Subject: feeding robot for finishing barns

We supply feeding systems to firms that fit out pig barns. They want a self-driving feeding robot that runs up and down the aisle, fills the troughs on both sides, can give single pens medicated water, and carries two camera booms for watching the pigs. We expect to take 120 a year.

It carries 280 kg of dry meal (600 g/L) and 90 L of water, with medicine dosed at 0.2 to 2%. Portions should be right to 0.5 kg, at 15 kg/min or more a side. A round is a 60 m aisle out and back, emptying the hopper. We need three rounds on a charge, at no more than 0.3 m/s, on floors that fall up to 1 in 100.

The barn is fixed. Trough edges stand 400 mm either side of the aisle's middle, 120 mm high; pen fronts stand at 500 mm and are 1.2 m high. Whatever reaches past 400 mm must give way. On the left, 320 mm from the middle, a 12 x 6 mm guide bar lies on a flat strip; on the right there is only a bare strip, laid without a gauge. The 24 V, 20 A dock has two upright bars 54 mm apart, 170 mm up, centred 204 mm right of the middle. They reach in over anything up to 110 mm high.

Keep it within 2.6 m long with the booms out, 2.2 m high and 350 kg empty, with 35 mm under it. The cameras belong at least 950 mm from the middle and 1.5 m up.

People and pigs walk in the aisle. A touch must stop it, with a push below 200 N. Stop functions are to reach PL d, guards ISO 13857. Barns are dusty, full of ammonia and hosed weekly: IP65 for the electrics.

We assume a normal farm-machinery works: machining, welding, sheet and tube work, painting and assembly, with foundries, forges, plastics and rubber moulders, and electronics and catalogue suppliers to call on.

---

**Loads from the aisle**

At the brief's limits the robot weighs 350 + 280 + 90 = 720 kg, about 1.8 kN a wheel. With a rolling resistance of 0.03 and the 1 in 100 fall, it needs 720 × 9.81 × 0.04 = 283 N, or 28 N m on wheels of 200 mm.

**Decisions**

1. **Three units in a row.** The water module stands in front, the hopper in the middle and the control cabinet behind. A tank on top of the hopper would shorten the cart, but a 712 mm tank on a 1930 mm hopper breaks the 2.2 m limit. The row is 2286 mm long over the bumpers. Two 50 x 50 x 2 tubes in S235 carry it. A quarter of the full hopper, 860 N, stands 370 mm behind the front axle: 860 × 370 × 1030 / 1400 = 234 N m, or 41 MPa. With all other loads I estimate 55 MPa.

2. **Steer on one side only.** The left wheels have a groove 8 mm deep and 14 mm wide at its floor. It clears the 6 mm bar by 2 mm, so the rims roll on the strip. The right wheels are plain. Grooves on both sides would need a gauge held within the 3 mm of side play, and the barn has none.

3. **Drive one axle through a chain.** The worm gearmotor gives 22 N m at 30 rpm. Straight on the axle it would be too weak for 28 N m, and at 0.31 m/s too fast. Sprockets of 13 and 23 teeth give about 37 N m and 0.18 m/s. The 30 mm C45 axle carries the wheel some 60 mm outside its bearing: 1800 × 60 = 108 N m, 41 MPa at the bearing. A lever frees the gearbox, and a bar brings its pull out at the rear, so a dead cart can be pushed.

4. **Give the bumper a longer stroke than the stop.** The switches take 4 mm and the brake 13 mm to act. With the hopper full, about 47% of the weight rests on the braked axle, so a friction of 0.25 gives some 1.15 m/s² and 14 mm more: 31 mm in all. With the hopper empty and the tank full it is some 37%, and the stop takes 35 mm. On slimy strips I estimate, on the level, 48 mm with the hopper full, and 4 + 13.3 + 31.1 × 47 / 37 = 57 mm with the hopper empty and the tank full. A gearmotor of 45 rpm, at 0.27 m/s, would need 4 + 20 + 70 × 47 / 37 = 113 mm there, more than the bars' stroke. A rubber contact edge yielding 40 mm would be too short, so each bar slides 100 mm on two 16 mm stainless rods in acetal bushes. A knock on a corner jams it only above a friction of (346 − 20) / (2 × 375) = 0.43; acetal on stainless has about 0.2. The bars are 750 mm wide and cover all rigid parts below the boom hinges.

5. **Make the meal fall, then count turns.** The hopper's slopes all stand at 62°, so the valleys between them still fall at 53°. At 50° the valleys would fall at only 40°, where meal hangs. Each side has its own 100 mm screw of 80 mm pitch. It sweeps 0.59 L a turn, about 0.3 kg in practice, and a sensor counts every turn. One such screw with a diverter would need 100 rpm to feed both sides at the asked rate. Meal 1.1 m deep presses with 6.5 kPa on 0.1 × 0.36 m of open trough; at a friction of 0.5 and 50 mm radius that takes 6 N m. The motors give 13 N m at 76 rpm.

6. **Keep hands from the screws.** Grid bars leave gaps below 120 mm, about 1 m above the flights. A cross in each spout leaves 40 mm, 320 mm from them. A hatch over each screw lets meal out for cleaning, and its switch stops the drives as it begins to open. The spouts end in rubber duct, which reaches the trough and gives way.

7. **Dose in the line.** Medicine mixed in the tank would reach every pen until the tank was empty. Here the tank stays clean: a pump pushes water through a water-driven doser, then to one valve a side. Soft hose forms the nozzles' ends. The tank's body is rotationally moulded in one piece from HDPE, so its walls have no welds to scrub.

8. **Let the booms yield.** Motors would add drives that nobody needs; a hand folds the booms. A spring presses a cross pin into notches with 30° ramps: 420 N × tan 30° × 10.5 mm = 2.5 N m. Braking asks 3 kg × 1.15 × 0.55 m = 1.9 N m. A boom that is hit swings away, and a fail-safe switch stops the cart through the safety relay. It also keeps the cart from driving with a boom folded.

9. **Power and lines.** Two 12 V, 70 Ah gel batteries sit low between the axles. Plain covers would let the hose's water in to the poles, so sealed ones close round the poles and the fuse alone, and the gas vents stay in the open air. A round takes at most 66 Wh for travel, 71 for the screws and 105 for electronics. Half of 1680 Wh covers three, which need 3 × 242 = 726 Wh. Cables run in lanes beside the rails. The module's cables pass through grommets and up behind the uprights. Hoses bend no tighter than three diameters, 78 or 66 mm.

**Making, at 120 a year**

- Frames: sawn, drilled and welded tube, painted. Bolts that would crush a tube pass through welded sleeves or enter bosses.
- Sheet: laser-cut and bent. Stainless 304 for the hopper's slopes, the trough and the module's decks, galvanised for the hopper's sides and upper ends, painted DC01 for cabinet and panels.
- Axles, stubs and hinge pins: turned, with milled keyways, flats or slots. Wheels: cut blanks, turned, thickly zinced.
- Own forming tools: the tank's mould and the press tool for the screw flights.
- Bought: gearmotors, flange bearings, chain, batteries, pump, doser, valves, cameras, lamps, safety relay and sensors.

**Assembly and service**

1. Weld and paint the chassis. Bolt in the travel motor with its sprocket and release bar. Lift in the axles from below, bolt their bearings, then lock the set screws.
2. Fit wheels, chain and chain case, bumpers, dock contacts and batteries, with the pole covers bedded in sealant.
3. Build the hopper with its screws. Lower it over the posts with 3 mm of play a side, shim it and bolt it.
4. Add the wired cabinet, then the module on four M10 bolts, then booms and panels.
5. Test for leaks, check the stop circuit and calibrate portions.

Hatches are reached through screwed panels in the hopper's sides, the tank's cock and strainer through hand holes.

**Check against the brief**

- Meal 280 kg: met; 467 L in about 530 L.
- Water 90 L: met by estimate, about 90 L to the neck and 8 L in the filler pipe; measure by filling.
- Medicine 0.2 to 2%: the doser's range; test at the nozzles.
- Portion and rate: the rate is met by estimate, 23 against 15 kg/min. Portions to 0.5 kg aren't shown: a turn gives about 0.3 kg, but its filling varies; to be calibrated with the hopper full and nearly empty. The spouts fall at 42°, hardly more than the 40° where meal hangs; if it stays there, they must be steeper.
- Speed: met, 0.18 m/s. Slope: met, 37 against 28 N m.
- Three rounds: met by calculation, 726 of 840 Wh, or 3 × (66 + 71 + 118) = 765 Wh at 0.16 m/s; to be tested.
- Length 2286 mm, height 1941 mm at the boom pins, clearance 42 mm: met.
- Empty mass: budgeted at 275 kg; the pieces add up to about 316 kg. That leaves 34 kg below 350 kg for cables, paint and sealant, which aren't counted; to be weighed.
- Aisle: met; apart from the yielding booms, rigid parts lie within 382 mm of the middle, at the boom hinges. Rubber spouts reach 474 mm, soft hose tips 427 mm.
- Guide and dock: met; the groove stands 320 mm left. The contacts are 54 mm apart, 170 mm up and centred 204 mm right, above a bumper 92 mm high.
- Cameras: met, 1080 mm out, lenses about 1.72 m up.
- Stop at a touch: bumpers and booms have switches. Missed at spout ends, hose tips and the body above the bumpers, where a pig's snout can arrive first; sensing edges have to be added there.
- Bumper push: met by calculation on the level; down a fall of 1 in 100 it is missed by 5 N at 0.18 m/s. The longest stop on the level, on slimy strips with the hopper empty and the tank full, takes 57 mm. At 1.19 N/mm and 22 mm of preload the two springs then give 1.19 × (22 + 57) = 94 N, and a knock on a corner needs 94 / (1 − 0.2 / 0.43) = 176 N at a bush friction of 0.2. The fall takes 0.1 of the 0.4 m/s² that slow the cart there: 4 + 13.3 + 39.5 × 0.4 / 0.3 = 70 mm, and 205 N at a corner, with rolling resistance left out. So the driver must hold the cart to 0.16 m/s, for 59 mm and 180 N. To be tested on slimy strips that fall 1 in 100.
- ISO 13857: met at the grid, 1020 mm from the flights where gaps up to 120 mm ask 850, and at the spouts, 320 mm where square openings up to 40 mm ask 200. Missed where the wheels run on to the strips: covers close their spokes, but a foot can get under the rims from the side, so guards have to be added there.
- PL d: stop buttons, bumpers, hatches and booms go to a safety relay of that level, with inputs for eight sensors; to be verified, together with the one brake and chain that every stop of the cart relies on. Through the ordinary controller the booms' stop would miss it.
- IP65: cabinet, module box, battery pole covers, gearmotors, sensors and lamps are chosen for it; to be tested. Pump, valves, flow meter, isolator and buttons have no stated rating and must be confirmed. Missed at the bare dock contacts. Will the buyer accept bare dock contacts, which are dead away from the dock? If not, a cover that opens in the dock has to be worked out; the model has none.
- Ammonia: not shown. It attacks polycarbonate and brass: the hopper's window needs another plastic, such as acrylic, and the makers of lamps, cameras, touch panel and sensors must confirm theirs.

Weak spots: the grip of slimy strips is an estimate, and a stop beyond 68 mm would take over 200 N at a corner, as it does by calculation at 0.18 m/s down a fall of 1 in 100. Spout ends, hose tips and booms reach beyond the bumpers. Folded booms stand ahead of the front one, so the cart must run with them out. A guide bar higher than 8 mm would lift the left wheels. About 0.3 L of medicated water stays in the hose after the doser, and must be run off into a bucket after medicine or dose is changed, before the next pen is served.

design.py (build123d, millimetres) builds the pieces and their assembly, and ends with product, the parts list, where each made piece names the folder of its shop programs. Its other words: bodies: what moves as one, the first standing still; joins: how the copies of a body hold; joints: a tree, each at 0 in the pose drawn; stops: copies that meet at the end of a range; loops: pins that close a linkage; couples: gears, screws, belts and cables; followers: pushed along until they touch; rolls: how it runs on the floor; springs: their two ends; cables: drawn only; order: each copy with the way it comes from, and how far; show: about six seconds of the product at work; along: threaded on before the wire is fixed; carries: the load of its use; yearly: how many are made in a year; spec: the ratings, loads, sizes and flows of such a product; drives: what moves each axis; tools: tool points with their payload. Part 1 of 7:

FILE: design.py
"""Pig barn feeding robot: feed cart, medication module and two camera booms.

x lies across the aisle, y runs along it from the module's red panel to the control cabinet.
Of a pair of copies, 1 is the left one and 2 the right one.
"""

import math

from build123d import *


SIDES = (-1, 1)
CLEAR = {3: 3.4, 4: 4.5, 5: 5.5, 6: 6.6, 8: 9, 10: 11, 12: 12.5}  # clearance holes
PITCH = {3: 0.5, 4: 0.7, 5: 0.8, 6: 1, 8: 1.25, 10: 1.5, 12: 1.75, 14: 2}
PILOT, TAPPING_CLEAR, RIVET_HOLE, VENT = 3.2, 4.8, 5, 4  # for 4.2 tapping screws, 4.8 blind rivets and welded hollows
SLEEVE_D, SLEEVE_HOLE, SLEEVE_WALL = {6: 10, 10: 16}, {6: 10.2, 10: 16}, {6: 1.5, 10: 2.5}  # welded in where a bolt would crush a tube
BOSS_D, BOSS_HOLE, BOSS_TAP = 13.8, 14, 16  # blind M8 bosses, welded through a tube
LOOSE = {4: 6, 6: 9, 8: 11, 10: 14}  # holes that meet a welded frame; a large washer or a flange covers them
THIN, SKIN, SHEET, HEAVY, PLATE, STOUT = 0.8, 1, 1.5, 2, 3, 4  # sheet gauges
FOAM_W, FOAM_T, FOAM_GAP = 30, 15, 10  # strips that take up the tolerance of the batteries and the tank: width, free and fitted thickness
BUTTON_HOLE, GLAND_HOLE = 22.3, 20.5  # IEC 60947-5-1 operators and M20 glands


def sin(angle):
    return math.sin(math.radians(angle))


def cos(angle):
    return math.cos(math.radians(angle))


def tan(angle):
    return math.tan(math.radians(angle))


def grid(us, vs):
    return [(u, v) for u in us for v in vs]


def both(size):
    return (-size, size)


# Chassis
DECK, RAIL, RAIL_WALL = 200, 50, 2  # DECK: top of the rails, which see 55 MPa under the full load
CHASSIS_X, CHASSIS_Y0, CHASSIS_Y1 = 280, 13, 1987
RAIL_X, RAIL_INNER, RAIL_Z = CHASSIS_X - RAIL / 2, CHASSIS_X - RAIL, DECK - RAIL / 2
CROSS_YS = (200, 750, 1425)
SKIRT_BOTTOM, SKIRT_TOP, SKIRT_NECK = 42, 300, 262
POST, POST_WALL, POST_TOP, POST_YS, BEAM_Z = 40, 1.5, 1100, (750, 1650), 980
POST_X, POST_OUTER, POST_BOTTOM, POST_BOLT_ZS = CHASSIS_X + POST / 2, CHASSIS_X + POST, DECK - RAIL, (800, 1060)
LANE_X, LANE_PITCH, CLIP_X = 208, 14, 183  # three cables run beside each rail
BUMPER_LEAD_D, CHASSIS_TIE_X = 6, -100  # the front bumper's lead is tied to the first cross member, which keeps it off the idle axle

# Running gear
WHEEL_D, WHEEL_W, WHEEL_X = 200, 30, 305  # WHEEL_X: inner face, clear of the cabinet's sides
GROOVE_W, GROOVE_DEPTH, GROOVE_FLANK = 14, 8, 15  # the left wheels straddle the barn's floor guide, a 12 x 6 bar lying on a flat strip, and roll on that strip with their rims; the right ones are plain and run on a bare strip, so no gauge has to be held
GROOVE_MOUTH = GROOVE_W + 2 * GROOVE_DEPTH * tan(GROOVE_FLANK)  # leads in a side step of 3 at a joint of the guide
WHEEL_DISH_D, WHEEL_DISH, WHEEL_HUB_D, SPOKE_W, SPOKES = 168, 6, 56, 12, 6
WHEEL_HUB_W, GROOVED_RIM_D, PLAIN_RIM_D = WHEEL_W - WHEEL_DISH, WHEEL_DISH_D - 2, 180  # the rims' insides
AXLE_YS, AXLE_Z = (380, 1780), WHEEL_D / 2  # idle, driven
AXLE_BAR, AXLE_D, WHEEL_SEAT_D, WHEEL_SEAT_L, AXLE_TAP, SLIP = 32, 30, 25, 23.5, 22, 0.02  # SLIP: play of a keyed or locked seat
AXLE_END, BEARING_SEAT_X, WHEEL_KEY_X = WHEEL_X + WHEEL_SEAT_L, 235, WHEEL_X + 12
KEYS = {"wheel": (8, 7, 20, 4), "sprocket": (8, 7, 25, 4), "motor": (6, 6, 20, 3.5), "screw": (6, 6, 32, 3.5)}  # DIN 6885 A: width, height, length, depth in the shaft
HANGER_T, HANGER_HALF, HANGER_BELOW, HANGER_SLOT, HANGER_HOLE = 5, 90, 17, 36, 15.5  # HANGER_BELOW: under the axle
HANGER_TAB, HANGER_TOP, HANGER_WINGS = 50, DECK - 6, (22, RAIL - 2 * RAIL_WALL)  # half the tab's top edge, its height, and the wings' depth at the bottom and at the rail
CAP_D, CAP_T = 40, 4
# Flange units, oval: bore, length, width, bolt spacing, housing height, ring diameter, height in all; round: flange, pilot and bolt circle after the bore
UCFL206, FLANGE_T = (30, 148, 80, 117, 31, 39.7, 40.2), 14
UCFC205, ROUND_FLANGE_T, BEARING_PILOT_L = (25, 115, 70, 90, 21, 33.7, 29.8), 10, 6
ROUND_FLANGE_BOLTS = grid(both(UCFC205[3] / 2 * cos(45)), both(UCFC205[3] / 2 * sin(45)))
GRUB_ANGLES, GRUB_END = (30, 150), 5

GEARBOX_HALF, GEARBOX_DEPTH, WORM_OFFSET, GEARBOX_BOLTS = 50, 84, 40, grid(both(35), both(35))
MOTOR_D, MOTOR_END, OUTPUT_D, OUTPUT_HUB = 80, 235, 20, 32
BRAKE_L, FREEWHEEL_AT, FREEWHEEL_L, FREEWHEEL_SWING = 40, (-25, 62), 70, 60  # the lever frees the output from the worm, so that the cart can be pushed
FREEWHEEL_TIP, SHOULDER_D, SHOULDER_L = 15, 5, 6  # the lever's end stands so far off the gearbox, and takes a shoulder screw
RELEASE_T, RELEASE_W, RELEASE_RING, RELEASE_GRIP, RELEASE_PLAY = 5, 14, 38, 26, 1.5  # a bar brings the lever's pull out to the rear, under the cabinet's door
CHAIN_PITCH, CHAIN_LINKS, ROLLER_D, TOOTH_W, SPROCKET_L, TEETH = 12.7, 52, 8.51, 7.2, 28, (13, 23)
SPROCKET_R = [CHAIN_PITCH / 2 / sin(180 / n) for n in TEETH]
SPROCKET_HUBS, GRUB_Z = (37, 60), 14
CHAIN_X, MOTOR_FACE_X, MOTOR_Z, MOTOR_PLATE_T, MOTOR_PLATE_TOP, MOTOR_PLATE_L = -183, -150, 130, 5, 192, 200
SPROCKET_SEAT_X = CHAIN_X - TOOTH_W / 2 + SPROCKET_L
SPROCKET_KEY_X = SPROCKET_SEAT_X - SPROCKET_L / 2


def chain_centres():
    """Distance between the sprockets at which the chain closes."""
    centres = CHAIN_LINKS * CHAIN_PITCH / 3
    for _ in range(20):
        lean = math.asin((SPROCKET_R[0] - SPROCKET_R[1]) / centres)
        wrapped = TEETH[0] * (0.5 + lean / math.pi) + TEETH[1] * (0.5 - lean / math.pi)
        centres = (CHAIN_LINKS - wrapped) * CHAIN_PITCH / 2 / math.cos(lean)
    return centres


CHAIN_C = chain_centres()
MOTOR_Y = AXLE_YS[1] - math.sqrt(CHAIN_C ** 2 - (MOTOR_Z - AXLE_Z) ** 2)
MOTOR_PLATE_Y, GEARBOX_X = CROSS_YS[2] + RAIL / 2, MOTOR_FACE_X + GEARBOX_DEPTH / 2
RELEASE_X = GEARBOX_X + GEARBOX_DEPTH / 2 + FREEWHEEL_TIP + SHOULDER_L / 2
RELEASE_Y = MOTOR_Y - FREEWHEEL_AT[1] - FREEWHEEL_L * sin(FREEWHEEL_SWING / 2)
RELEASE_Z = MOTOR_Z + FREEWHEEL_AT[0] + FREEWHEEL_L * cos(FREEWHEEL_SWING / 2)
GUARD_BOTTOM, GUARD_END, GUARD_SLOT = 50, 95, 36  # GUARD_END: behind the axle
CASE_X, CASE_FLOOR, CASE_LAP, CASE_TOP = -223, SKIRT_BOTTOM, 78, 148  # nothing hangs lower than the bumpers
CASE_SCREWS = grid((MOTOR_PLATE_Y + 25, MOTOR_PLATE_Y + MOTOR_PLATE_L - 55), [63])  # y, z

# Bumpers. At full speed 4 mm trip the switches, 13 pass until the brake bites, and the loaded cart stops in 14 more (31 on slimy guides)
BUMPER_HALF, BUMPER_H, BUMPER_LIP, BUMPER_TRAVEL = 375, 50, 35, 100  # wider than all that is rigid below the booms: wheels, hopper, chutes, spouts, nozzles and loudspeaker
BUMPER_Z, BUMPER_X = SKIRT_BOTTOM + BUMPER_H / 2, 115
BUMPER_PAD, BUMPER_PAD_W, BUMPER_PAD_R = 15, 38, 3
BUMPER_ROD_D, BUMPER_STUD_D, BUMPER_STUD_L = 16, 12, 21
BUMPER_SLEEVE_D, BUMPER_SLEEVE_WALL, BUMPER_SLEEVE_L = 25, 3, 20
GUIDE_BUSH_D, GUIDE_BUSH_FLANGE, GUIDE_PRESS, GUIDE_PLAY = 20, 2, 0.08, 0.5
GUIDE_L = 346  # over a rod's two sleeves: a knock on a corner would jam it at a friction of 0.43, and acetal on stainless has 0.2
BUMPER_GAP = BUMPER_LIP + BUMPER_TRAVEL  # skirt to the bar's web
BUMPER_ROD_L = PLATE + BUMPER_GAP + GUIDE_L + GUIDE_BUSH_FLANGE  # to the shoulder
BUMPER_SPRING = (1.6, 22, 13, 155, BUMPER_GAP - GUIDE_BUSH_FLANGE)  # wire, outside, active coils, free and fitted length
SWITCH_X, SWITCH_GAP = 78, 1.5  # two switches see the tie leave, one by each rod

# Charging contacts in the panel's cut-out
DOCK_X, DOCK_Z, DOCK_T, CONTACT_X, CONTACT_W, CONTACT_L, CONTACT_DROP = 204, 203, 10, 27, 12, 40, 33
HOLDER_H, CONTACT_STROKE = 22, 15  # the cart creeps into the dock at 20 mm/s and stops at half the stroke
CONTACT_SCREWS, CONTACT_LEAD = grid([0], (-30, 52)), 39  # about the shoe
CONTACTS = grid(both(CONTACT_X), [-CONTACT_DROP])
DOCK_SCREWS = [(-46, -50), (46, 32)]  # about the dock sensor

# Batteries, 12 V 70 Ah
BATTERY_W, BATTERY_L, BATTERY_H, BATTERY_X, BATTERY_Y = 168, 260, 210, 86, 1213
BATTERY_ROOM, BATTERY_FOAM_L = 3, 330  # room round the cases, which vary by 2
TRAY_Z, STRAP_BOLT_X, POLE_Y, SPLITTER_SCREW_X = 168, 197, 105, 70
POLE_D, POLE_H, POLE_CLAMP_H = 18, 12, 24

# Hopper
HOPPER_PLAY, HOPPER_HOLE, SHIM_W = 3, 15, 30  # for the welded posts' tolerance: play to each side, taken up by shims, and the bolts' holes
HOPPER_X, HOPPER_Y0, HOPPER_TOP, HOPPER_NOTCH, SEAM_Z, SLOPE_Z = POST_OUTER + HOPPER_PLAY, 700, 1930, 1795, 1435, 1320
SEAT_Z, SEAT_W, SEAT_LEG, SEAT_RIVETS = POST_TOP + PLATE, 34, 34, grid(both(9), [22])  # the hopper stands on the posts' caps while it is bolted
HOPPER_L, HOPPER_BOTTOM, SLOPE, LAP, FLANGE, GRID_Z = 1000, 570, 62, 25, 25, 1720
HOPPER_Y = HOPPER_Y0 + HOPPER_L / 2
UPPER_RIVET_ZS, BAND_RIVET_Z, SLOPE_RIVETS, SEAM_RIVET_XS = (1465, 1615, 1765), 1368, (65, 160, 255), (-220, 0, 220)
VALLEY_RIVET_YS, GRID_RIVET_YS, RIVET_IN = (-330, -110, 110, 330), both(60) + both(310), 14
GRID_BAR_D, GRID_BAR_YS = 20, range(-375, 376, 125)  # keeps people away from the screws
WINDOW_W, WINDOW_H, WINDOW_Z, WINDOW_RIVETS = 180, 90, 1560, grid(both(100), both(40))
LEVEL_SENSOR_S, VIBRATOR_S, VIBRATOR_BOLTS = 560, 400, grid(both(45), both(22))  # down the slope
CHANNEL_W, CHANNEL_H, CHANNEL_LAP = 80, 22, 5  # under the vibrator; it runs across the slope, and so far past the seams of both valley plates
HATCH_S, HATCH_H, HATCH_W, HATCH_LAP = 100, 110, 200, 15  # up the side slope, over each screw
SLIDE_HALF, SLIDE_DEPTH, SLIDE_TRAVEL, SLIDE_PLAY = HATCH_W / 2 + HATCH_LAP, 26, HATCH_H + HATCH_LAP, 0.3
HATCH_GUIDE_L, HATCH_GUIDE_LIP, HATCH_SWITCH_S = 200, 12, HATCH_S - HATCH_H / 2
CHUTE_SLOPE, CHUTE_HALF, CHUTE_L, CHUTE_H, CHUTE_DROP = 50, 125, 310, 45, 20  # takes the feed out over batteries and cables, to a bucket beside the cart
ACCESS_W, ACCESS_H, ACCESS_Z, ACCESS_R, ACCESS_SCREWS = 300, 240, 860, 30, grid(both(166), both(95))  # in each hopper side, facing the hatch
TRIM_W, TRIM_T = 7, 1.5
HAIRLINE, RELIEF = 0.2, 0.5  # left at the walls and beside the flanges; the seams are bedded in food-grade sealant
COVER_X, COVER_BOTTOM, COVER_TOP, COVER_SCREW_ZS = 317, 700, 1230, (730, 875, 1020)

# Feed screws, trough and spouts
SCREW_X, SCREW_Z, SCREW_D, SCREW_PITCH, FLIGHT_T, FLIGHTS = 75, 650, 100, 80, 2, 13
FLIGHT_ARC = 178  # a half turn, less the root gap of its butt weld
CORE_D, CORE_WALL, SPIGOT_D, SPIGOT_L, STUB_IN = 25, 3, 19.5, 40, 5  # the stubs sit in bored seats; the welded screw is straightened to 0.2 on its journals
TROUGH_R, TROUGH_TOP, TROUGH_L, RIDGE_RISE, OUTLET_L, END_PLATE_BOTTOM = 54, 720, 480, 30, 88, 548
TROUGH_X = SCREW_X + TROUGH_R + SHEET
SLOPE_L = (SLOPE_Z - TROUGH_TOP) / sin(SLOPE)
DRIVE_END_Y = HOPPER_Y0 + SLOPE_L * cos(SLOPE)  # outer face of the end plate
MOUTH_Y = DRIVE_END_Y + HEAVY + TROUGH_L
OUTLET_Y = MOUTH_Y + HEAVY + OUTLET_L / 2
TAIL_END_Y = OUTLET_Y + OUTLET_L / 2 + HEAVY
CORE_L = TROUGH_L + OUTLET_L + 3 * HEAVY - 2 * STUB_IN
VALLEY_RISE = (HOPPER_X - TROUGH_X) * tan(SLOPE)
LID_Y, LID_X = 2 * HOPPER_Y - DRIVE_END_Y + 0.9, 135
END_RIVET_ZS = (600, 690)
BEARING_PLATE_W, BEARING_PLATE_H, BEARING_PLATE_T, BEARING_PLATE_BOLTS = 320, 136, 20, grid(both(148), both(50))
SEAL_D, SEAL_W, SHAFT_HOLE, PILOT_DEPTH = 40, 7, 28, BEARING_PILOT_L + 0.5
SPACER_D, SPACER_L, SPACER_VS, TORQUE_PLATE_T = 20, 45, both(40), 4
TORQUE_BUSH_D, TORQUE_BUSH_LIP = 22, 3
GEARBOX_OUT = BEARING_PLATE_T + SPACER_L + TORQUE_BUSH_LIP + TORQUE_PLATE_T  # end plate to gearbox
DRIVE_STUB_L, DRIVE_SEAT_L, SCREW_KEY_Z, HOLLOW_L = 161, 85, 118, 86
TAIL_STUB_L, TAIL_FLAT_L, TAIL_FLAT = 72, 14, 6  # so short that the bearing comes off in front of the cabinet
COUNTER_OUT, COUNTER_UP = 40, 22  # turn counters, from the bearing plate's middle
SPOUT_SLOPE, SPOUT_L, SPOUT_H, SPOUT_LID_FROM, SPOUT_X, SPOUT_Z = 42, 380, 80, 110, 2, 588  # the steel ends within the bumpers' width
SLEEVE_SPAN, SLEEVE_T, SLEEVE_SCREWS = (310, 560), 3, [(325, 60), (365, 20)]  # rubber goes on to the trough, and gives way to a leg or a post
SPOUT_BAR = 6  # leaves openings of 40 at most, 320 from the flights (ISO 13857)
SPOUT_RIVET_XS, SPOUT_RIVET_Z = (60, 110), 563

# Control cabinet
CABINET_X, CABINET_Y, CABINET_D, CABINET_H, CABINET_LIP = 300, 1700, 280, 700, 25
CABINET_BOLT_YS, ROOF_BOLTS = (1730, 1950), grid(both(275), (30, 245))  # the roof's bolts fill the blind bosses for lifting eyes
ROOF_BOSS_L = 25  # seal-welded, so that no hole goes through the roof
CABINET_GLAND_ZS = {50 * k: 60 for k in range(-5, 6)} | {x: 95 for x in (-225, -175, 225)}  # x: z
DOOR_D, DOOR_GAP, DOOR_SEAL_T, DOOR_HINGE_ZS, LOCK_X, LOCK_ZS = 20, 0.5, 10, (100, 350, 600), 250, (170, 530)
DOOR_FACE, DOOR_SEAL_W, DOOR_SQUEEZE = CABINET_D + DOOR_GAP + DOOR_D, 14, 3
OPENING_X, OPENING_Z = CABINET_X - CABINET_LIP, CABINET_H / 2 - CABINET_LIP  # about its middle
BULLET_D, BULLET_L, BULLET_OUT, BULLET_EYE, BULLET_PIN = 10, 50, 6, 18, 6
ISOLATOR_AT, SOUNDER_AT, SOCKET_AT = (200, 490), (190, 620), (200, 620)  # y, z on the side walls
BACK_PLATE_Y, BACK_PLATE_ZS, BACK_PLATE_BOLTS = 18, (110, 670), grid(both(256), (150, 630))
CABINET_RAIL_L, CABINET_RAIL_ZS, DRIVER_XS, DRIVER_Z, DRIVER_SCREWS = 440, (570, 410), (-150, 0, 150), 240, [(-44, -50), (44, 50)]
CONSOLE_X, CONSOLE_YS, CONSOLE_FRONT, CONSOLE_SLOPE = 250, (20, 262), 50, 22
CONSOLE_BACK = CONSOLE_FRONT + (CONSOLE_YS[1] - CONSOLE_YS[0]) * tan(CONSOLE_SLOPE)
DISPLAY_X, DISPLAY_W, DISPLAY_H, DISPLAY_SCREWS = 120, 180, 126, grid(both(97), both(55))
BUTTONS, CONSOLE_STOP_X = grid((-25, -205), (-55, 0, 55)), -115
BLACK_BUTTONS, GREEN_BUTTONS = (0, 1, 5), (2, 3, 4)  # counted upwards, the column beside the display first
DIN_W, DIN_H, DIN_END = 35, 7.5, 10  # EN 60715 top-hat rail
# Rail units: width, height, depth
DIN_UNITS = {"Controller": (160, 100, 75), "Safety relay": (45, 99, 114), "Main fuse": (27, 96, 76),
             **{name: (18, 85, 70) for name in ("Branch breaker", "Drive breaker", "Module breaker", "Charge breaker", "Charge relay", "Coil breaker", "Vibrator breaker", "Vibrator relay")},
             "Traction contactor": (55, 90, 95), "Battery guard": (35, 90, 65), "Terminal row": (120, 56, 47), "Audio amplifier": (54, 90, 60),
             "Network switch": (45, 110, 85), "Kit contactor": (45, 58, 57), "Box terminals": (24, 70, 60), "Converter": (32, 90, 85)}

# Module frame, 30 square tube
TUBE, UPRIGHT_WALL, TUBE_WALL = 30, 2, 1.5
FRAME_X, FRONT_Y, MIDDLE_Y, FRAME_TOP, MIDDLE_TOP = 283, 18, 220, 1885, 1630
REAR_Y, FOOT_T, FOOT_BOLT_IN = 665, 8, 47
FRAME_INNER, FRAME_OUTER, FRAME_BOTTOM = FRAME_X - TUBE / 2, FRAME_X + TUBE / 2, DECK + FOOT_T
LOW_Z, SHELF_RAIL_Z, WAIST_Z, FRONT_BAR_Z, DOSER_RAIL_ZS = 342, 745, 1085, 1510, (1445, MIDDLE_TOP - TUBE / 2)
FRONT_BAR_HOLE, FRONT_BAR_HOLE_X = 6, 250
TOP_BAR_Z, TANK_RAIL_YS, TANK_STRAP_Z = FRAME_TOP - TUBE / 2, (380, 540), 900
SIDE_RAIL_Y, SIDE_RAIL_L = FRONT_Y + TUBE / 2, REAR_Y - FRONT_Y - TUBE
FOOT_BOLT_YS = (FRONT_Y + FOOT_BOLT_IN, REAR_Y - FOOT_BOLT_IN)
SHORT_BRACE, LONG_BRACE, SKID_X, SKID_W, CORNER_PLATE_X, CORNER_PLATE_H = 104, 160, 237, 50, 262, 66
PANEL_X, PANEL_TOP, CUTOUT_X, CUTOUT_TOP, PANEL_BOTTOM = 300, 1100, 265, 285, 130
PANEL_SCREW_ZS, STOP_AT = (387, 753, 1070), (198, 953)
PANEL_T = 1.2  # of the red panel
PANEL_SCREWS = grid(both(FRAME_X), PANEL_SCREW_ZS) + [(0, LOW_Z), (0, WAIST_Z)]
SIDE_SCREW_ZS, RIVET_NUT_D, RIVET_NUT_HEAD = (260, 520, 800, 1040), 9, 1.5
HAND_HOLE, ANTENNA_AT = (370, 570, 390, 715), (200, 1000)  # y and z in the side panels
FLOOR_X, FLOOR_YS, FLOOR_SCREW_YS = 296, (36, 647), (100, 580)  # wet deck and tank shelf
WET_DECK_Z, SHELF_Z = LOW_Z + TUBE / 2, SHELF_RAIL_Z + TUBE / 2

# Computer box on the wet deck
BOX_X, BOX_Y, BOX_D, BOX_H, BOX_RIM, BOX_SEAL_T = 240, 140, 180, 170, 24, 3
BOX_NUT_D, BOX_NUT_FLANGE, BOX_NUT_HEAD = 7, 10, 2  # the lid stops on these heads
BOX_SCREWS, BOX_GLAND_XS, BOX_GLAND_Z = grid((-230, 0, 230), both(80)), [50 * k for k in range(-4, 5)], 125  # the cables come in above the units
COMPUTER_X, COMPUTER_SCREWS = -160, [(-35, -57), (35, 57)]
BOX_RAIL_X, BOX_RAIL_L = 10, 226
COMPUTER_STUDS, RAIL_STUDS = [(COMPUTER_X + u, v) for u, v in COMPUTER_SCREWS], [(BOX_RAIL_X + u, 0) for u in both(BOX_RAIL_L / 2 - DIN_END)]
BOARD_X, BOARD_W, BOARD_D, BOARD_T, BOARD_HOLES, STANDOFF_L = 170, 90, 110, 1.6, grid(both(40), both(50)), 10
BOARD_PLUGS = {"supply": (-26, 46), "pump": (-11, 46), "valves": (10, 46), "meter": (36, 12), "bus": (36, -24)}

# Tank, doser and hoses
TANK_W, TANK_BAND, TANK_SHOULDER, TANK_DOME, TANK_CROWN = 528, 232, 270, 362, 75  # the dome closes on a crown of this radius
TANK_LATITUDES = (0, 9, 18, 27, 36, 45, 54, 63, 70, 76)
TANK_D, TANK_WALL, TANK_FOOT_R, TANK_OUTLET, TANK_MOUTH, STRAP_ROOM, TANK_FOAM_L = 380, 4, 30, 25, 150, 4, 130
COLLAR_D, COLLAR_TOP, NECK_TOP, PIPE_D, PIPE_WALL, PIPE_L = 194, 672, 712, 180, 4.4, 366
TANK_Y, TANK_Z = REAR_Y - TUBE / 2 - TANK_D / 2, SHELF_Z + SHEET
DOSER_Y, DOSER_Z, DOSER_PORT_Z, DOSER_LUG_X = 118, 1449, 1505, 84  # DOSER_Z: where it stands on its shelf
BRACKET_X, BRACKET_ZS, BRACKET_SCREWS = 140, (1430, 1636), grid(both(110), (1438, DOSER_RAIL_ZS[1]))
FILTER_X, FILTER_DROP, ELBOW_X, RISER_X, RETURN_X, MAST_CABLE_AT = -192, 64, 195, -175, 180, (245, 64)
PUMP_AXIS, PUMP_SCREWS, PORT_D, PORT_END = 52, grid(both(48), (50, 140)), 26.4, 60  # G3/4 ports
NOZZLE_Y, NOZZLE_Z, NOZZLE_D, NOZZLE_WALL, NOZZLE_DROP = 255, 285, 16, 2, 56
NOZZLE_FROM, NOZZLE_LEGS, NOZZLE_R, NOZZLE_SCREW_YS = 215, (92, 32), 32, both(20)  # the steel ends within the bumpers' width
NOZZLE_TIP_L = 148  # soft hose goes on to the trough, and gives way to a leg or a post
NOZZLE_PLATE_W, NOZZLE_PLATE_T = 70, 5
LEFT_NOZZLE_Y, NOZZLE_LUG_X, LEFT_HOSE_XS = 870, 272, (-170, -145)  # the left nozzle stands on the chassis, behind the module
NOZZLE_LUG_Z = 2 * NOZZLE_Z - LOW_Z
COCK_Z, COCK_END, COCK_PLUG_D = -52, -74, 22  # under the tank
SIDE_SCREWS, NOZZLE_SCREWS = grid((FRONT_Y, REAR_Y), SIDE_SCREW_ZS), [(NOZZLE_Y + y, LOW_Z) for y in NOZZLE_SCREW_YS]
RETURN_Y, VALVE_CABLE_AT, VALVE_SCREW_XS = 415, (100, 320), both(50)
CAN_AT, CAN_W, CAN_D, CAN_H = (98, 145), 110, 190, 150  # it lifts out beside the doser
GROMMET_HOLE, DECK_GROMMETS = 32, [VALVE_CABLE_AT, (0, RETURN_Y)]
SHELF_GROMMETS = grid(both(MAST_CABLE_AT[0]), MAST_CABLE_AT[1:]) + grid((RISER_X, RETURN_X), [DOSER_Y])
WIDE_HOSE, NARROW_HOSE, CLEAR_HOSE = (19, 26), (16, 22), (12, 16)  # bore, outside
BARB_L, CLIP_IN = 30, 18  # from a hose's end
WIDE_BEND, NARROW_BEND = 3 * WIDE_HOSE[1], 3 * NARROW_HOSE[1]  # radii at which the hoses stay open
PUMP_HOSE_X, SUCTION_Z = 225, 575  # the loops beside the pump, and the run under the tank's cock

# Boom hinge, about its axis, from the top of the upper lug
HINGE_X, HINGE_Z, FOLD, YIELD = 330, 1800, 90, 80  # it folds forward, and yields backward until its tip is near the hopper
LUG_T, LUG_GAP, LUG_R, HORN_L, HINGE_FOOT_T, HINGE_BOLT_ZS = 5, 35, 20, 42, 8, (-58, 14)  # horns and bolts
LUG_BACK = HINGE_X - FRAME_OUTER - HINGE_FOOT_T
PIN_D, PIN_BODY_D, PIN_SHOULDER, PIN_TOP, PIN_BOTTOM, PIN_THREAD = 12, 22, 3, 141, -60, 20
JOURNAL_D, JOURNAL_PLAY, JOURNAL_TOP = 16, 0.08, 61.5  # the play is for the zinc and the swell of the bushes
BARREL_D, BARREL_Z, BARREL_L, BARREL_BOSS_D, BARREL_BOSS_L, BUSH_D, BUSH_LS = 28, 4, 63, 24, 7, 18, (32, 25)
BUSH_OUTSIDE = BUSH_D + 0.06  # before it is pressed in
NOTCH_DEPTH, NOTCH_FLANK, NOTCH_ROOT, DETENT_PIN_D, DETENT_LIFT = 4, 30, 2, 5, 4  # greased; from 30 degrees off the boom comes back by itself
DETENT_Z = BARREL_Z + BARREL_L - NOTCH_DEPTH + DETENT_PIN_D / 2 / cos(NOTCH_FLANK)
DETENT_D, DETENT_SKIRT, DETENT_BELOW, DETENT_L = 36, 8, 4.5, 12
DETENT_PIN_HOLE = DETENT_PIN_D - 0.03  # the dowel is pressed in
DETENT_ARM_T, FORK_W, FORK_ZS = 5, 24, (58, 80)  # the cap's arm runs in a fork of the hinge foot
BOOM_SWITCH_Z = -16  # it sees the knuckle leave, and the cart stops
BOOM_SPRING = (3, 19, 6, 60, 47)
SPRING_Z = DETENT_Z - DETENT_BELOW + DETENT_L
KNUCKLE_X, CHEEK_XS, CHEEK_ZS, CHEEK_BOLT_ZS, LINK_T = 36.5, (22, 99), (-14, 93), (10, 80), 12

# Boom, along its tube
BOOM, BOOM_WALL, BOOM_L, BOOM_ROOT, DROOP = 25, 1.5, 676, (52, 40), 2.5
BOOM_RAIL_W, BOOM_RAIL_XS, BOOM_SLOT_Y, BOOM_SLOT_XS, BOOM_TIE_XS = 60, (110, 230, 765), 22, range(280, 640, 40), (250, 378, 500, 620)
DISC_D, DISC_T, DISC_X, CAMERA_X, LAMP_X, LAMP_DROP, LAMP_TILT = 172, 8, 733, 700, 560, 58, 15
LAMP_L, LAMP_W = 78, 84
CAMERA_SCREWS, CAMERA_CABLE = [(-10, 0), (25, 0)], (8, 0)
CAMERA_BASE, CAMERA_BASE_H, TURRET_D, TURRET_H, EYE_D, EYE_DROP = 80, 32, 62, 26, 50, 14
BOOM_UNDER = -BOOM / 2 - HEAVY

# Fittings on the front uprights
JUNCTION_Z, JUNCTION_BOLT_ZS = 1680, (1660, 1700)
READER_X, READER_Z, READER_TILT, READER_SCREW_ZS, READER_BOLT_YS = 345, 1695, 14, (1675, 1720), (28, 60)
CAGE_X, CAGE_Y, CAGE_Z, CAGE_TILT, CAGE_D, CAGE_SCREW_ZS = 236, -40, 1603, 12, 62, both(14)
WAIST_TIE_Z, MAST_TIE_ZS, MAST_CABLE_Z = 1120, (1320, 1450), 1190  # the trunk comes up inside the waist rail, and lies behind the upright from MAST_CABLE_Z on


# ---------------------------------------------------------------- features

UP = (Align.CENTER, Align.CENTER, Align.MIN)
DOWN = (Align.CENTER, Align.CENTER, Align.MAX)
CUT = Mode.SUBTRACT


def layer(axis, at):
    """The sketch plane at this place on an axis: (y, z) for "x", (x, z) for "y", (x, y) for "z", or over a given plane."""
    if isinstance(axis, Plane):
        return axis.offset(at)
    return {"x": Plane.YZ.offset(at), "y": Plane.XZ.offset(-at), "z": Plane.XY.offset(at)}[axis]


def pull(sketch, axis, start, end, mode=Mode.ADD):
    """Extrudes a sketch along an axis."""
    way = layer(axis, end).origin - layer(axis, start).origin
    extrude(layer(axis, start) * sketch, amount=way.length, dir=way.normalized(), mode=mode)


def outline(points, radius=0):
    with BuildSketch() as sketch:
        with BuildLine():
            Polyline(*points, close=True)
        make_face()
        if radius:
            fillet(sketch.vertices(), radius)
    return sketch.sketch


def oblong(u0, u1, v0, v1, radius=0):
    return outline([(u0, v0), (u1, v0), (u1, v1), (u0, v1)], radius)


def circles(points, d):
    with BuildSketch() as sketch:
        with Locations(*points):
            Circle(d / 2)
    return sketch.sketch


def slots(points, length, width, angle=0):
    with BuildSketch() as sketch:
        with Locations(*points):
            SlotOverall(length, width, rotation=angle)
    return sketch.sketch


def hexagon(flats):
    with BuildSketch() as sketch:
        RegularPolygon(flats / 2, 6, major_radius=False)
    return sketch.sketch


def holes(axis, points, d, start, end):
    pull(circles(points, d), axis, start, end, CUT)


def boss(axis, points, d, start, end):
    pull(circles(points, d), axis, start, end)


def turn(profile, mode=Mode.ADD):
    """Revolves a half section of (radius, z) points about z."""
    revolve(Plane.XZ * outline(profile), Axis.Z, mode=mode)


def fold(axis, points, t, start, end, radius=None):
    """Bent sheet. Its section lies to the left of the line through the points; the inside radius is one thickness unless given."""
    line = [Vector(p) for p in points]
    lefts = [Vector(0, 0, 1).cross(b - a).normalized() for a, b in zip(line, line[1:])]
    other = [p + (m + n) * (t / (1 + m.dot(n))) for p, m, n in zip(line, lefts[:1] + lefts, lefts + lefts[-1:])]
    with BuildSketch() as section:
        with BuildLine():
            Polyline(*line, *other[::-1], close=True)
        make_face()
        for k in range(1, len(line) - 1):
            inside, outside = (other[k], line[k]) if lefts[k - 1].cross(lefts[k]).Z > 0 else (line[k], other[k])
            fillet(section.vertices().sort_by_distance(inside)[0], radius or t)
            fillet(section.vertices().sort_by_distance(outside)[0], (radius or t) + t)
    pull(section.sketch, axis, start, end)


def pan(x, y, depth, t):
    """A sheet of 2x by 2y on z = 0 with all four edges folded up."""
    # the corners are welded shut and are drawn with the hairline that the brake leaves
    fold("y", [(-x, depth), (-x, 0), (x, 0), (x, depth)], t, 2 * t - y, y - 2 * t)
    fold("x", [(-y, depth), (-y, 0), (y, 0), (y, depth)], t, 2 * t - x, x - 2 * t)
    for s in SIDES:
        pull(oblong(t + 0.3 - y, y - t - 0.3, 3 * t, depth), "x", s * x, s * (x - t))


def square_tube(size, wall, start, end):
    with BuildSketch() as section:
        RectangleRounded(size, size, 2 * wall)
        RectangleRounded(size - 2 * wall, size - 2 * wall, wall, mode=CUT)
    pull(section.sketch, "z", start, end)


def keyway(key, z, shaft_d):
    """A closed keyway on the +x side of a shaft along z."""
    width, _, length, depth = KEYS[key]
    pull(slots([(0, z)], length, width, 90), "x", shaft_d / 2 - depth, shaft_d, CUT)


def hub_keyway(key, bore, start, end):
    width, height, _, depth = KEYS[key]
    pull(oblong(0, bore / 2 + height - depth + 0.3, -width / 2, width / 2), "z", start, end, CUT)


def barb(axis, at, hose, start, way):
    """A hose tail from start, along the axis this way."""
    boss(axis, [at], hose[0], start, start + way * BARB_L)


# ---------------------------------------------------------------- chassis

def make_chassis_rail():
    with BuildPart() as rail:
        square_tube(RAIL, RAIL_WALL, 0, CHASSIS_Y1 - CHASSIS_Y0)
        holes("y", [(0, y - CHASSIS_Y0) for y in FOOT_BOLT_YS], SLEEVE_HOLE[10], -RAIL, RAIL)
        holes("y", [(0, y - CHASSIS_Y0) for y in CABINET_BOLT_YS], BOSS_HOLE, -RAIL, RAIL)
    return rail.part


def make_cross_member():
    with BuildPart() as member:
        square_tube(RAIL, RAIL_WALL, -RAIL_INNER, RAIL_INNER)
        holes("y", grid([0], both(SPLITTER_SCREW_X)), RIVET_NUT_D, -RAIL, RAIL)  # the upper ones take the sensor splitter; the lower ones vent and drain the tube
    return member.part


def make_hopper_post():
    with BuildPart() as post:
        square_tube(POST, POST_WALL, 0, POST_TOP - POST_BOTTOM)
        holes("x", [(0, z - POST_BOTTOM) for z in POST_BOLT_ZS], BOSS_HOLE, -POST, POST)
        holes("y", [(0, z - POST_BOTTOM) for z in COVER_SCREW_ZS], PILOT, -POST, 0)
    return post.part


def make_post_beam():
    with BuildPart() as beam:
        square_tube(POST, POST_WALL, -CHASSIS_X, CHASSIS_X)
        holes("y", [(0, 0)], VENT, -POST, 0)
    return beam.part


def crush_sleeve(bolt, length):
    with BuildPart() as sleeve:
        Cylinder(SLEEVE_D[bolt] / 2, length)
        Hole(SLEEVE_D[bolt] / 2 - SLEEVE_WALL[bolt])
    return sleeve.part


def make_module_sleeve():
    return crush_sleeve(10, RAIL)


def make_frame_sleeve():
    return crush_sleeve(6, TUBE)


def tapped_boss(length):
    with BuildPart() as insert:
        Cylinder(BOSS_D / 2, length, align=DOWN)
        holes("z", [(0, 0)], 8, 0, -BOSS_TAP)
    return insert.part


def make_cabinet_boss():
    return tapped_boss(RAIL)


def make_post_boss():
    return tapped_boss(POST)


def make_roof_boss():
    return tapped_boss(ROOF_BOSS_L)


def make_hinge_boss():
    return tapped_boss(TUBE)


def make_post_cap():
    with BuildPart() as cap:
        with BuildSketch():
            RectangleRounded(POST - 2, POST - 2, 2)
        extrude(amount=PLATE)
    return cap.part


def make_axle_hanger():
    """A saddle, about the axle; z points outward. Its wings are welded across the rail's underside and its tab just under the rail's top,
    so that the wheels' side force enters the tube at its corners and bends no wall."""
    half, rail, top = HANGER_HALF, DECK - RAIL - AXLE_Z, HANGER_TOP - AXLE_Z
    root, (short, long) = half - 3 * HANGER_T, HANGER_WINGS
    with BuildPart() as hanger:
        fold("y", [(half, -long), (half, HANGER_T), (-half, HANGER_T), (-half, -long)], HANGER_T, -HANGER_BELOW, rail)
        pull(outline([(-HANGER_BELOW, -short), (-HANGER_BELOW, -long), (rail - 15, -long)]), "x", -half, half, CUT)
        pull(outline([(-root, rail), (root, rail), (HANGER_TAB, top), (-HANGER_TAB, top)]), "z", 0, HANGER_T)
        pull(slots([(0, -HANGER_SLOT)], 3 * HANGER_SLOT, HANGER_SLOT, 90), "z", 0, HANGER_T, CUT)  # the axle is lifted in from below
        holes("z", grid(both(UCFL206[3] / 2), [0]), HANGER_HOLE, 0, HANGER_T)
    return hanger.part


def make_front_skirt():
    """About the bumper's height; it closes the red panel's cut-out."""
    low, shoulder, top = (z - BUMPER_Z for z in (SKIRT_BOTTOM, DECK, SKIRT_TOP))
    dock = DOCK_Z - BUMPER_Z
    with BuildPart() as skirt:
        with BuildSketch():
            add(oblong(-CHASSIS_X, CHASSIS_X, low, shoulder, 3))
            add(oblong(-SKIRT_NECK, SKIRT_NECK, 0, top, 3))
            add(oblong(DOCK_X - 38, DOCK_X + 38, dock - 2, dock + 26, 3), mode=CUT)  # room for the contacts' leads
            add(oblong(DOCK_X - 16, DOCK_X + 16, dock - 16, dock + 10, 3), mode=CUT)
        extrude(amount=PLATE)
        holes("z", grid(both(BUMPER_X), [0]), BUMPER_SLEEVE_D + 0.2, 0, PLATE)
        holes("z", [(DOCK_X + u, dock + v) for u, v in DOCK_SCREWS], CLEAR[5], 0, PLATE)
    return skirt.part


def make_rear_skirt():
    with BuildPart() as skirt:
        with BuildSketch():
            add(oblong(-CHASSIS_X, CHASSIS_X, SKIRT_BOTTOM - BUMPER_Z, DECK - BUMPER_Z, 3))
        extrude(amount=PLATE)
        holes("z", grid(both(BUMPER_X), [0]), BUMPER_SLEEVE_D + 0.2, 0, PLATE)
        with BuildSketch():
            with Locations((-RELEASE_X, RELEASE_Z - BUMPER_Z)):
                Rectangle(RELEASE_T + RELEASE_PLAY, RELEASE_W + RELEASE_PLAY)  # guides the release bar
        extrude(amount=PLATE, mode=CUT)
    return skirt.part


def make_release_bar():
    """About the pin on the freewheel lever. Its ring is pulled to free a dead cart, and pushed home to drive."""
    ring = (CHASSIS_Y1 + PLATE - RELEASE_Y + RELEASE_RING / 2 + 4, 0)
    with BuildPart() as bar:
        with BuildSketch():
            add(slots([(ring[0] / 2, 0)], ring[0] + RELEASE_W, RELEASE_W))
            add(circles([ring], RELEASE_RING))
        extrude(amount=RELEASE_T / 2, both=True)
        holes("z", [ring], RELEASE_GRIP, -RELEASE_T, RELEASE_T)
        holes("z", [(0, 0)], SHOULDER_D + 0.1, -RELEASE_T, RELEASE_T)
    return bar.part


def make_nozzle_lug():
    with BuildPart() as lug:
        with BuildSketch(Plane.YZ):
            add(oblong(*both(NOZZLE_PLATE_W / 2), 0, 45, 2))
        extrude(amount=NOZZLE_PLATE_T)
        holes("x", grid(NOZZLE_SCREW_YS, [NOZZLE_LUG_Z - DECK]), CLEAR[6], 0, NOZZLE_PLATE_T)
    return lug.part


def make_motor_plate():
    """About the gearmotor's output; slots tension the chain."""
    start, top = MOTOR_PLATE_Y - MOTOR_Y, MOTOR_PLATE_TOP - MOTOR_Z
    with BuildPart() as plate:
        fold("y", [(0, GUARD_BOTTOM - MOTOR_Z), (0, top), (-RAIL_INNER - MOTOR_FACE_X, top)], MOTOR_PLATE_T, start, start + MOTOR_PLATE_L)
        pull(slots([(0, 0)], 46, 38), "x", -MOTOR_PLATE_T, 0, CUT)
        pull(slots(GEARBOX_BOLTS, 14, CLEAR[6]), "x", -MOTOR_PLATE_T, 0, CUT)
        holes("x", [(y - MOTOR_Y, z - MOTOR_Z) for y, z in CASE_SCREWS], 5, -MOTOR_PLATE_T, 0)
        holes("z", [(CHAIN_X + GRUB_Z - MOTOR_FACE_X, 0)], 8, top - MOTOR_PLATE_T, top)  # the sprocket's set screw is reached here
    return plate.part


# The chain's housing lies about the drive axle, with x = 0 on the motor plate's face
GUARD_TOP, GUARD_OUT, CASE_OUT = MOTOR_PLATE_TOP - AXLE_Z, -RAIL_INNER - MOTOR_FACE_X, CASE_X - MOTOR_FACE_X


def make_chain_guard():
    """Carries the motor plate's section on past the axle."""
    with BuildPart() as guard:
        fold("y", [(0, GUARD_BOTTOM - AXLE_Z), (0, GUARD_TOP), (GUARD_OUT, GUARD_TOP)], SHEET, MOTOR_PLATE_Y + MOTOR_PLATE_L - AXLE_YS[1], GUARD_END - PLATE)
        pull(slots([(0, -GUARD_SLOT)], 3 * GUARD_SLOT, GUARD_SLOT, 90), "x", -SHEET, 0, CUT)
    return guard.part


def make_guard_end():
    """Its tongue closes the slot of the chain case, and carries the case's end."""
    edge, floor, rail = CASE_OUT + 7, CASE_FLOOR + 4 - AXLE_Z, CASE_TOP + 4 - AXLE_Z
    with BuildPart() as end:
        fold("z", [(edge + 10, GUARD_END), (CASE_OUT - 0.5, GUARD_END), (CASE_OUT - 0.5, GUARD_SLOT / 2)], PLATE, *both(GUARD_SLOT / 2 - 0.7))
        pull(outline([(edge, floor), (-1, floor), (-1, GUARD_TOP), (GUARD_OUT, GUARD_TOP), (GUARD_OUT, rail), (edge, rail)]), "y", GUARD_END - PLATE, GUARD_END)
    return end.part


def make_chain_case():
    """It slides off forward, under the cross member."""
    front = MOTOR_PLATE_Y + HEAVY - AXLE_YS[1]
    floor, lap, top = (z - AXLE_Z for z in (CASE_FLOOR, CASE_LAP, CASE_TOP))
    with BuildPart() as case:
        fold("y", [(CASE_OUT, top), (CASE_OUT, floor), (HEAVY, floor), (HEAVY, lap)], HEAVY, front + 2 * HEAVY, GUARD_END + HEAVY)
        fold("z", [(CASE_OUT, front + 20), (CASE_OUT, front), (-MOTOR_PLATE_T - 1, front)], HEAVY, floor + 3 * HEAVY, top)
        pull(oblong(CASE_OUT + 3 * HEAVY, -MOTOR_PLATE_T - 1, floor, floor + 3 * HEAVY), "y", front, front + HEAVY)  # the front wall comes down over the floor's edge
        pull(slots([(GUARD_END / 2 + 10, 0)], GUARD_END + 20 + GUARD_SLOT, GUARD_SLOT), "x", CASE_OUT, CASE_OUT + HEAVY, CUT)
        holes("x", [(y - AXLE_YS[1], z - AXLE_Z) for y, z in CASE_SCREWS], CLEAR[5], 0, HEAVY)
        holes("z", grid([CASE_OUT / 2], (front + 40, -GUARD_END)), 8, floor, floor + HEAVY)  # drains
    return case.part


def make_battery_tray():
    half = BATTERY_L / 2 + HEAVY + BATTERY_ROOM
    with BuildPart() as tray:
        fold("x", [(-half, 30), (-half, 0), (half, 0), (half, 30)], HEAVY, -RAIL_INNER, RAIL_INNER)
        holes("z", grid(both(STRAP_BOLT_X), [0]), CLEAR[8], 0, HEAVY)
        pull(slots(grid(both(BATTERY_X), [0]), 170, 90, 90), "z", 0, HEAVY, CUT)  # drains
    return tray.part


def make_battery_strap():
    side, top, foot = BATTERY_X + BATTERY_W / 2 + BATTERY_ROOM, BATTERY_H + FOAM_GAP, STRAP_BOLT_X + 16
    with BuildPart() as strap:
        fold("y", [(-foot, 0), (-side, 0), (-side, top), (side, top), (side, 0), (foot, 0)], HEAVY, -20, 20)
        holes("z", grid(both(STRAP_BOLT_X), [0]), CLEAR[8], 0, HEAVY)
    return strap.part


def make_cable_hook():
    with BuildPart() as hook:
        fold("y", [(0, 0), (0, 16), (46, 16)], STOUT, -12, 12)
    return hook.part


# ---------------------------------------------------------------- running gear

def axle(driven):
    """Along z, which points to the right."""
    shoulder = SPROCKET_SEAT_X if driven else -BEARING_SEAT_X
    seat, journal = (WHEEL_SEAT_D - SLIP) / 2, (AXLE_D - SLIP) / 2

    def end(s, inner):
        return [(AXLE_BAR / 2, inner), (journal, inner), (journal, s * (WHEEL_X - 0.5)), (journal - 0.5, s * WHEEL_X), (seat, s * WHEEL_X),
                (seat, s * (AXLE_END - 0.5)), (seat - 0.5, s * AXLE_END), (0, s * AXLE_END)]

    with BuildPart() as shaft:
        turn(end(-1, shoulder)[::-1] + end(1, BEARING_SEAT_X))
        for s in SIDES:
            keyway("wheel", s * WHEEL_KEY_X, WHEEL_SEAT_D)
            holes("z", [(0, 0)], 8, s * AXLE_END, s * (AXLE_END - AXLE_TAP))
        if driven:
            keyway("sprocket", SPROCKET_KEY_X, AXLE_D)
    return shaft.part


def make_idle_axle():
    return axle(driven=False)


def make_drive_axle():
    return axle(driven=True)


def wheel_windows(rim_d):
    with BuildSketch() as windows:
        Circle(rim_d / 2)
        Circle(WHEEL_HUB_D / 2, mode=CUT)
        with PolarLocations(WHEEL_D / 4, SPOKES):
            Rectangle(WHEEL_D / 2, SPOKE_W, mode=CUT)
        fillet(windows.vertices(), 7)
    return windows.sketch


def make_wheel():
    rim, bore, floor = WHEEL_D / 2, WHEEL_SEAT_D / 2, WHEEL_D / 2 - GROOVE_DEPTH
    groove = [(r, (WHEEL_W + width) / 2) for r, width in ((rim, -GROOVE_MOUTH), (floor, -GROOVE_W), (floor, GROOVE_W), (rim, GROOVE_MOUTH))]
    with BuildPart() as wheel:
        turn([(bore + 1, 0), (rim - 1, 0), (rim, 1), *groove, (rim, WHEEL_W - 1), (rim - 1, WHEEL_W),
              (WHEEL_DISH_D / 2 + WHEEL_DISH, WHEEL_W), (WHEEL_DISH_D / 2, WHEEL_HUB_W), (bore, WHEEL_HUB_W), (bore, 1)])
        hub_keyway("wheel", WHEEL_SEAT_D, 0, WHEEL_W)
        pull(wheel_windows(GROOVED_RIM_D), "z", 0, WHEEL_W, CUT)
    return wheel.part


def make_plain_wheel():
    rim, bore, width = WHEEL_D / 2, WHEEL_SEAT_D / 2, WHEEL_HUB_W
    with BuildPart() as wheel:
        turn([(bore + 1, 0), (rim - 1, 0), (rim, 1), (rim, width - 1), (rim - 1, width), (bore, width), (bore, 1)])
        hub_keyway("wheel", WHEEL_SEAT_D, 0, width)
        pull(wheel_windows(PLAIN_RIM_D), "z", 0, width, CUT)
    return wheel.part


def make_wheel_cover():
    """Keeps fingers out of the spokes."""
    with BuildPart() as cover:
        Cylinder(WHEEL_DISH_D / 2 - 0.5, SHEET, align=UP)
        Hole(CLEAR[8] / 2)
    return cover.part


def make_wheel_cap():
    with BuildPart() as cap:
        Cylinder(CAP_D / 2, CAP_T, align=UP)
        Hole(CLEAR[8] / 2)
    return cap.part


# ---------------------------------------------------------------- bumpers and charging contacts

def make_bumper_bar():
    """A channel whose lips meet the skirt at the end of the stroke; z points outward from the skirt."""
    half, web = BUMPER_H / 2, BUMPER_GAP + PLATE
    with BuildPart() as bar:
        fold("x", [(half, BUMPER_TRAVEL), (half, web), (-half, web), (-half, BUMPER_TRAVEL)], PLATE, -BUMPER_HALF, BUMPER_HALF)
        holes("z", grid(both(BUMPER_X), [0]), BUMPER_ROD_D + 0.3, BUMPER_GAP, web)  # the rods are plug-welded here, in a jig
    return bar.part

def make_bumper_pad():
    with BuildPart() as pad:
        with BuildSketch():
            RectangleRounded(BUMPER_PAD, BUMPER_PAD_W, BUMPER_PAD_R)
        extrude(amount=BUMPER_HALF, both=True)
    return pad.part


def make_bumper_rod():
    r, stud, end = BUMPER_ROD_D / 2, BUMPER_STUD_D / 2, BUMPER_ROD_L + BUMPER_STUD_L
    with BuildPart() as rod:
        turn([(0, 0), (r, 0), (r, BUMPER_ROD_L - 0.5), (r - 0.5, BUMPER_ROD_L), (stud, BUMPER_ROD_L), (stud, end - 1), (stud - 1, end), (0, end)])
    return rod.part


def make_bumper_sleeve():
    with BuildPart() as sleeve:
        Cylinder(BUMPER_SLEEVE_D / 2, BUMPER_SLEEVE_L, align=UP)
        Hole(GUIDE_BUSH_D / 2)
    return sleeve.part


def make_bumper_bush():
    """z = 0 lies under the flange."""
    bore, seat, flange, end = (BUMPER_ROD_D + GUIDE_PLAY) / 2, (GUIDE_BUSH_D + GUIDE_PRESS) / 2, BUMPER_SLEEVE_D / 2, BUMPER_SLEEVE_L
    with BuildPart() as bush:
        turn([(bore, -GUIDE_BUSH_FLANGE), (flange, -GUIDE_BUSH_FLANGE), (flange, 0), (seat, 0), (seat, end - 0.5), (seat - 0.5, end), (bore, end)])
    return bush.part


def guide_bridge(other_arm):
    """About the bumper's height; it carries the rods' inner sleeves and both switches, and hangs on a rail by each arm."""
    low, high = DECK - RAIL + 2 * RAIL_WALL - BUMPER_Z, DECK - 2 * RAIL_WALL - BUMPER_Z
    arm = [(BUMPER_X + 20, -22), (RAIL_INNER, low), (RAIL_INNER, high), (RAIL_INNER - 20, high), (BUMPER_X, 22)]
    with BuildPart() as bridge:
        with BuildSketch():
            add(outline((other_arm or arm) + [(-x, y) for x, y in arm[::-1]], 2))
        extrude(amount=STOUT)
        holes("z", grid(both(BUMPER_X), [0]), BUMPER_SLEEVE_D + 0.2, 0, STOUT)
        holes("z", grid(both(SWITCH_X), [0]), 12, 0, STOUT)
    return bridge.part


def make_front_bridge():
    return guide_bridge(None)


def make_rear_bridge():
    """One arm ends on the motor plate, above the chain case."""
    plate, low, high = -MOTOR_FACE_X, CASE_LAP + 6 - BUMPER_Z, MOTOR_Z + 20 - BUMPER_Z
    return guide_bridge([(plate - 10, -22), (plate - 10, low), (plate, low), (plate, high), (plate - 20, high), (BUMPER_X - 10, 22)])


def make_bumper_tie():
    """Joins the rods' inner ends; the springs hold it against the bushes."""
    with BuildPart() as tie:
        with BuildSketch():
            RectangleRounded(2 * BUMPER_X + 28, 22, 4)
        extrude(amount=STOUT)
        holes("z", grid(both(BUMPER_X), [0]), CLEAR[BUMPER_STUD_D], 0, STOUT)
    return tie.part


def spring(wire, outside, coils, free, fitted):
    with BuildPart() as coil:
        Cylinder(outside / 2, fitted, align=UP)
        Hole(outside / 2 - wire)
    return coil.part


def make_bumper_spring():
    return spring(*BUMPER_SPRING)


def make_dock_block():
    with BuildPart() as block:
        with BuildSketch():
            add(oblong(-56, 56, -72, 42, 8))
        extrude(amount=DOCK_T)
        holes("z", [(0, 0)], 18.5, 0, DOCK_T)
        holes("z", DOCK_SCREWS, CLEAR[5], 0, DOCK_T)
        holes("z", [(x + u, y + v) for x, y in CONTACTS for u, v in CONTACT_SCREWS], 5, 0, DOCK_T)
        holes("z", [(x, y + CONTACT_LEAD) for x, y in CONTACTS], 9, 0, DOCK_T)
    return block.part


# ---------------------------------------------------------------- hopper

# The end walls' slope about its upper bend: y is the inner normal, z points up the slope
ON_SLOPE = Plane((0, 0, 0), (1, 0, 0), (0, -cos(SLOPE), sin(SLOPE)))
# Its underside: y points down the slope, z outward
UNDER_SLOPE = Plane((0, 0, 0), (-1, 0, 0), (0, -sin(SLOPE), -cos(SLOPE)))
# The side slope's underside about its lower edge: x points up the slope, z inward
VALLEY_FACE = Plane((0, 0, 0), (cos(SLOPE), 0, sin(SLOPE)), (-sin(SLOPE), 0, cos(SLOPE)))
SLOPE_RIVET_OUT, VALLEY_RIVET_UP = 11, 17


def side_rivets():
    """(y, z) of the rivets in a hopper side: those into thin sheet, and those into the grid, the end plates and the seats."""
    end = [(RIVET_IN + SKIN, z) for z in UPPER_RIVET_ZS] + [(RIVET_IN, BAND_RIVET_Z)]
    end += [(s * cos(SLOPE) - SLOPE_RIVET_OUT * sin(SLOPE), SLOPE_Z - s * sin(SLOPE) - SLOPE_RIVET_OUT * cos(SLOPE)) for s in SLOPE_RIVETS]
    thin = [(HOPPER_Y + s * (HOPPER_L / 2 - y), z) for s in SIDES for y, z in end]
    thin += [(HOPPER_Y + y, TROUGH_TOP + VALLEY_RISE + VALLEY_RIVET_UP) for y in VALLEY_RIVET_YS]
    thick = [(HOPPER_Y + y, GRID_Z) for y in GRID_RIVET_YS] + grid((DRIVE_END_Y + RIVET_IN, TAIL_END_Y - RIVET_IN), END_RIVET_ZS)
    thick += [(y + u, SEAT_Z + v) for y in POST_YS for u, v in SEAT_RIVETS]
    return thin, thick
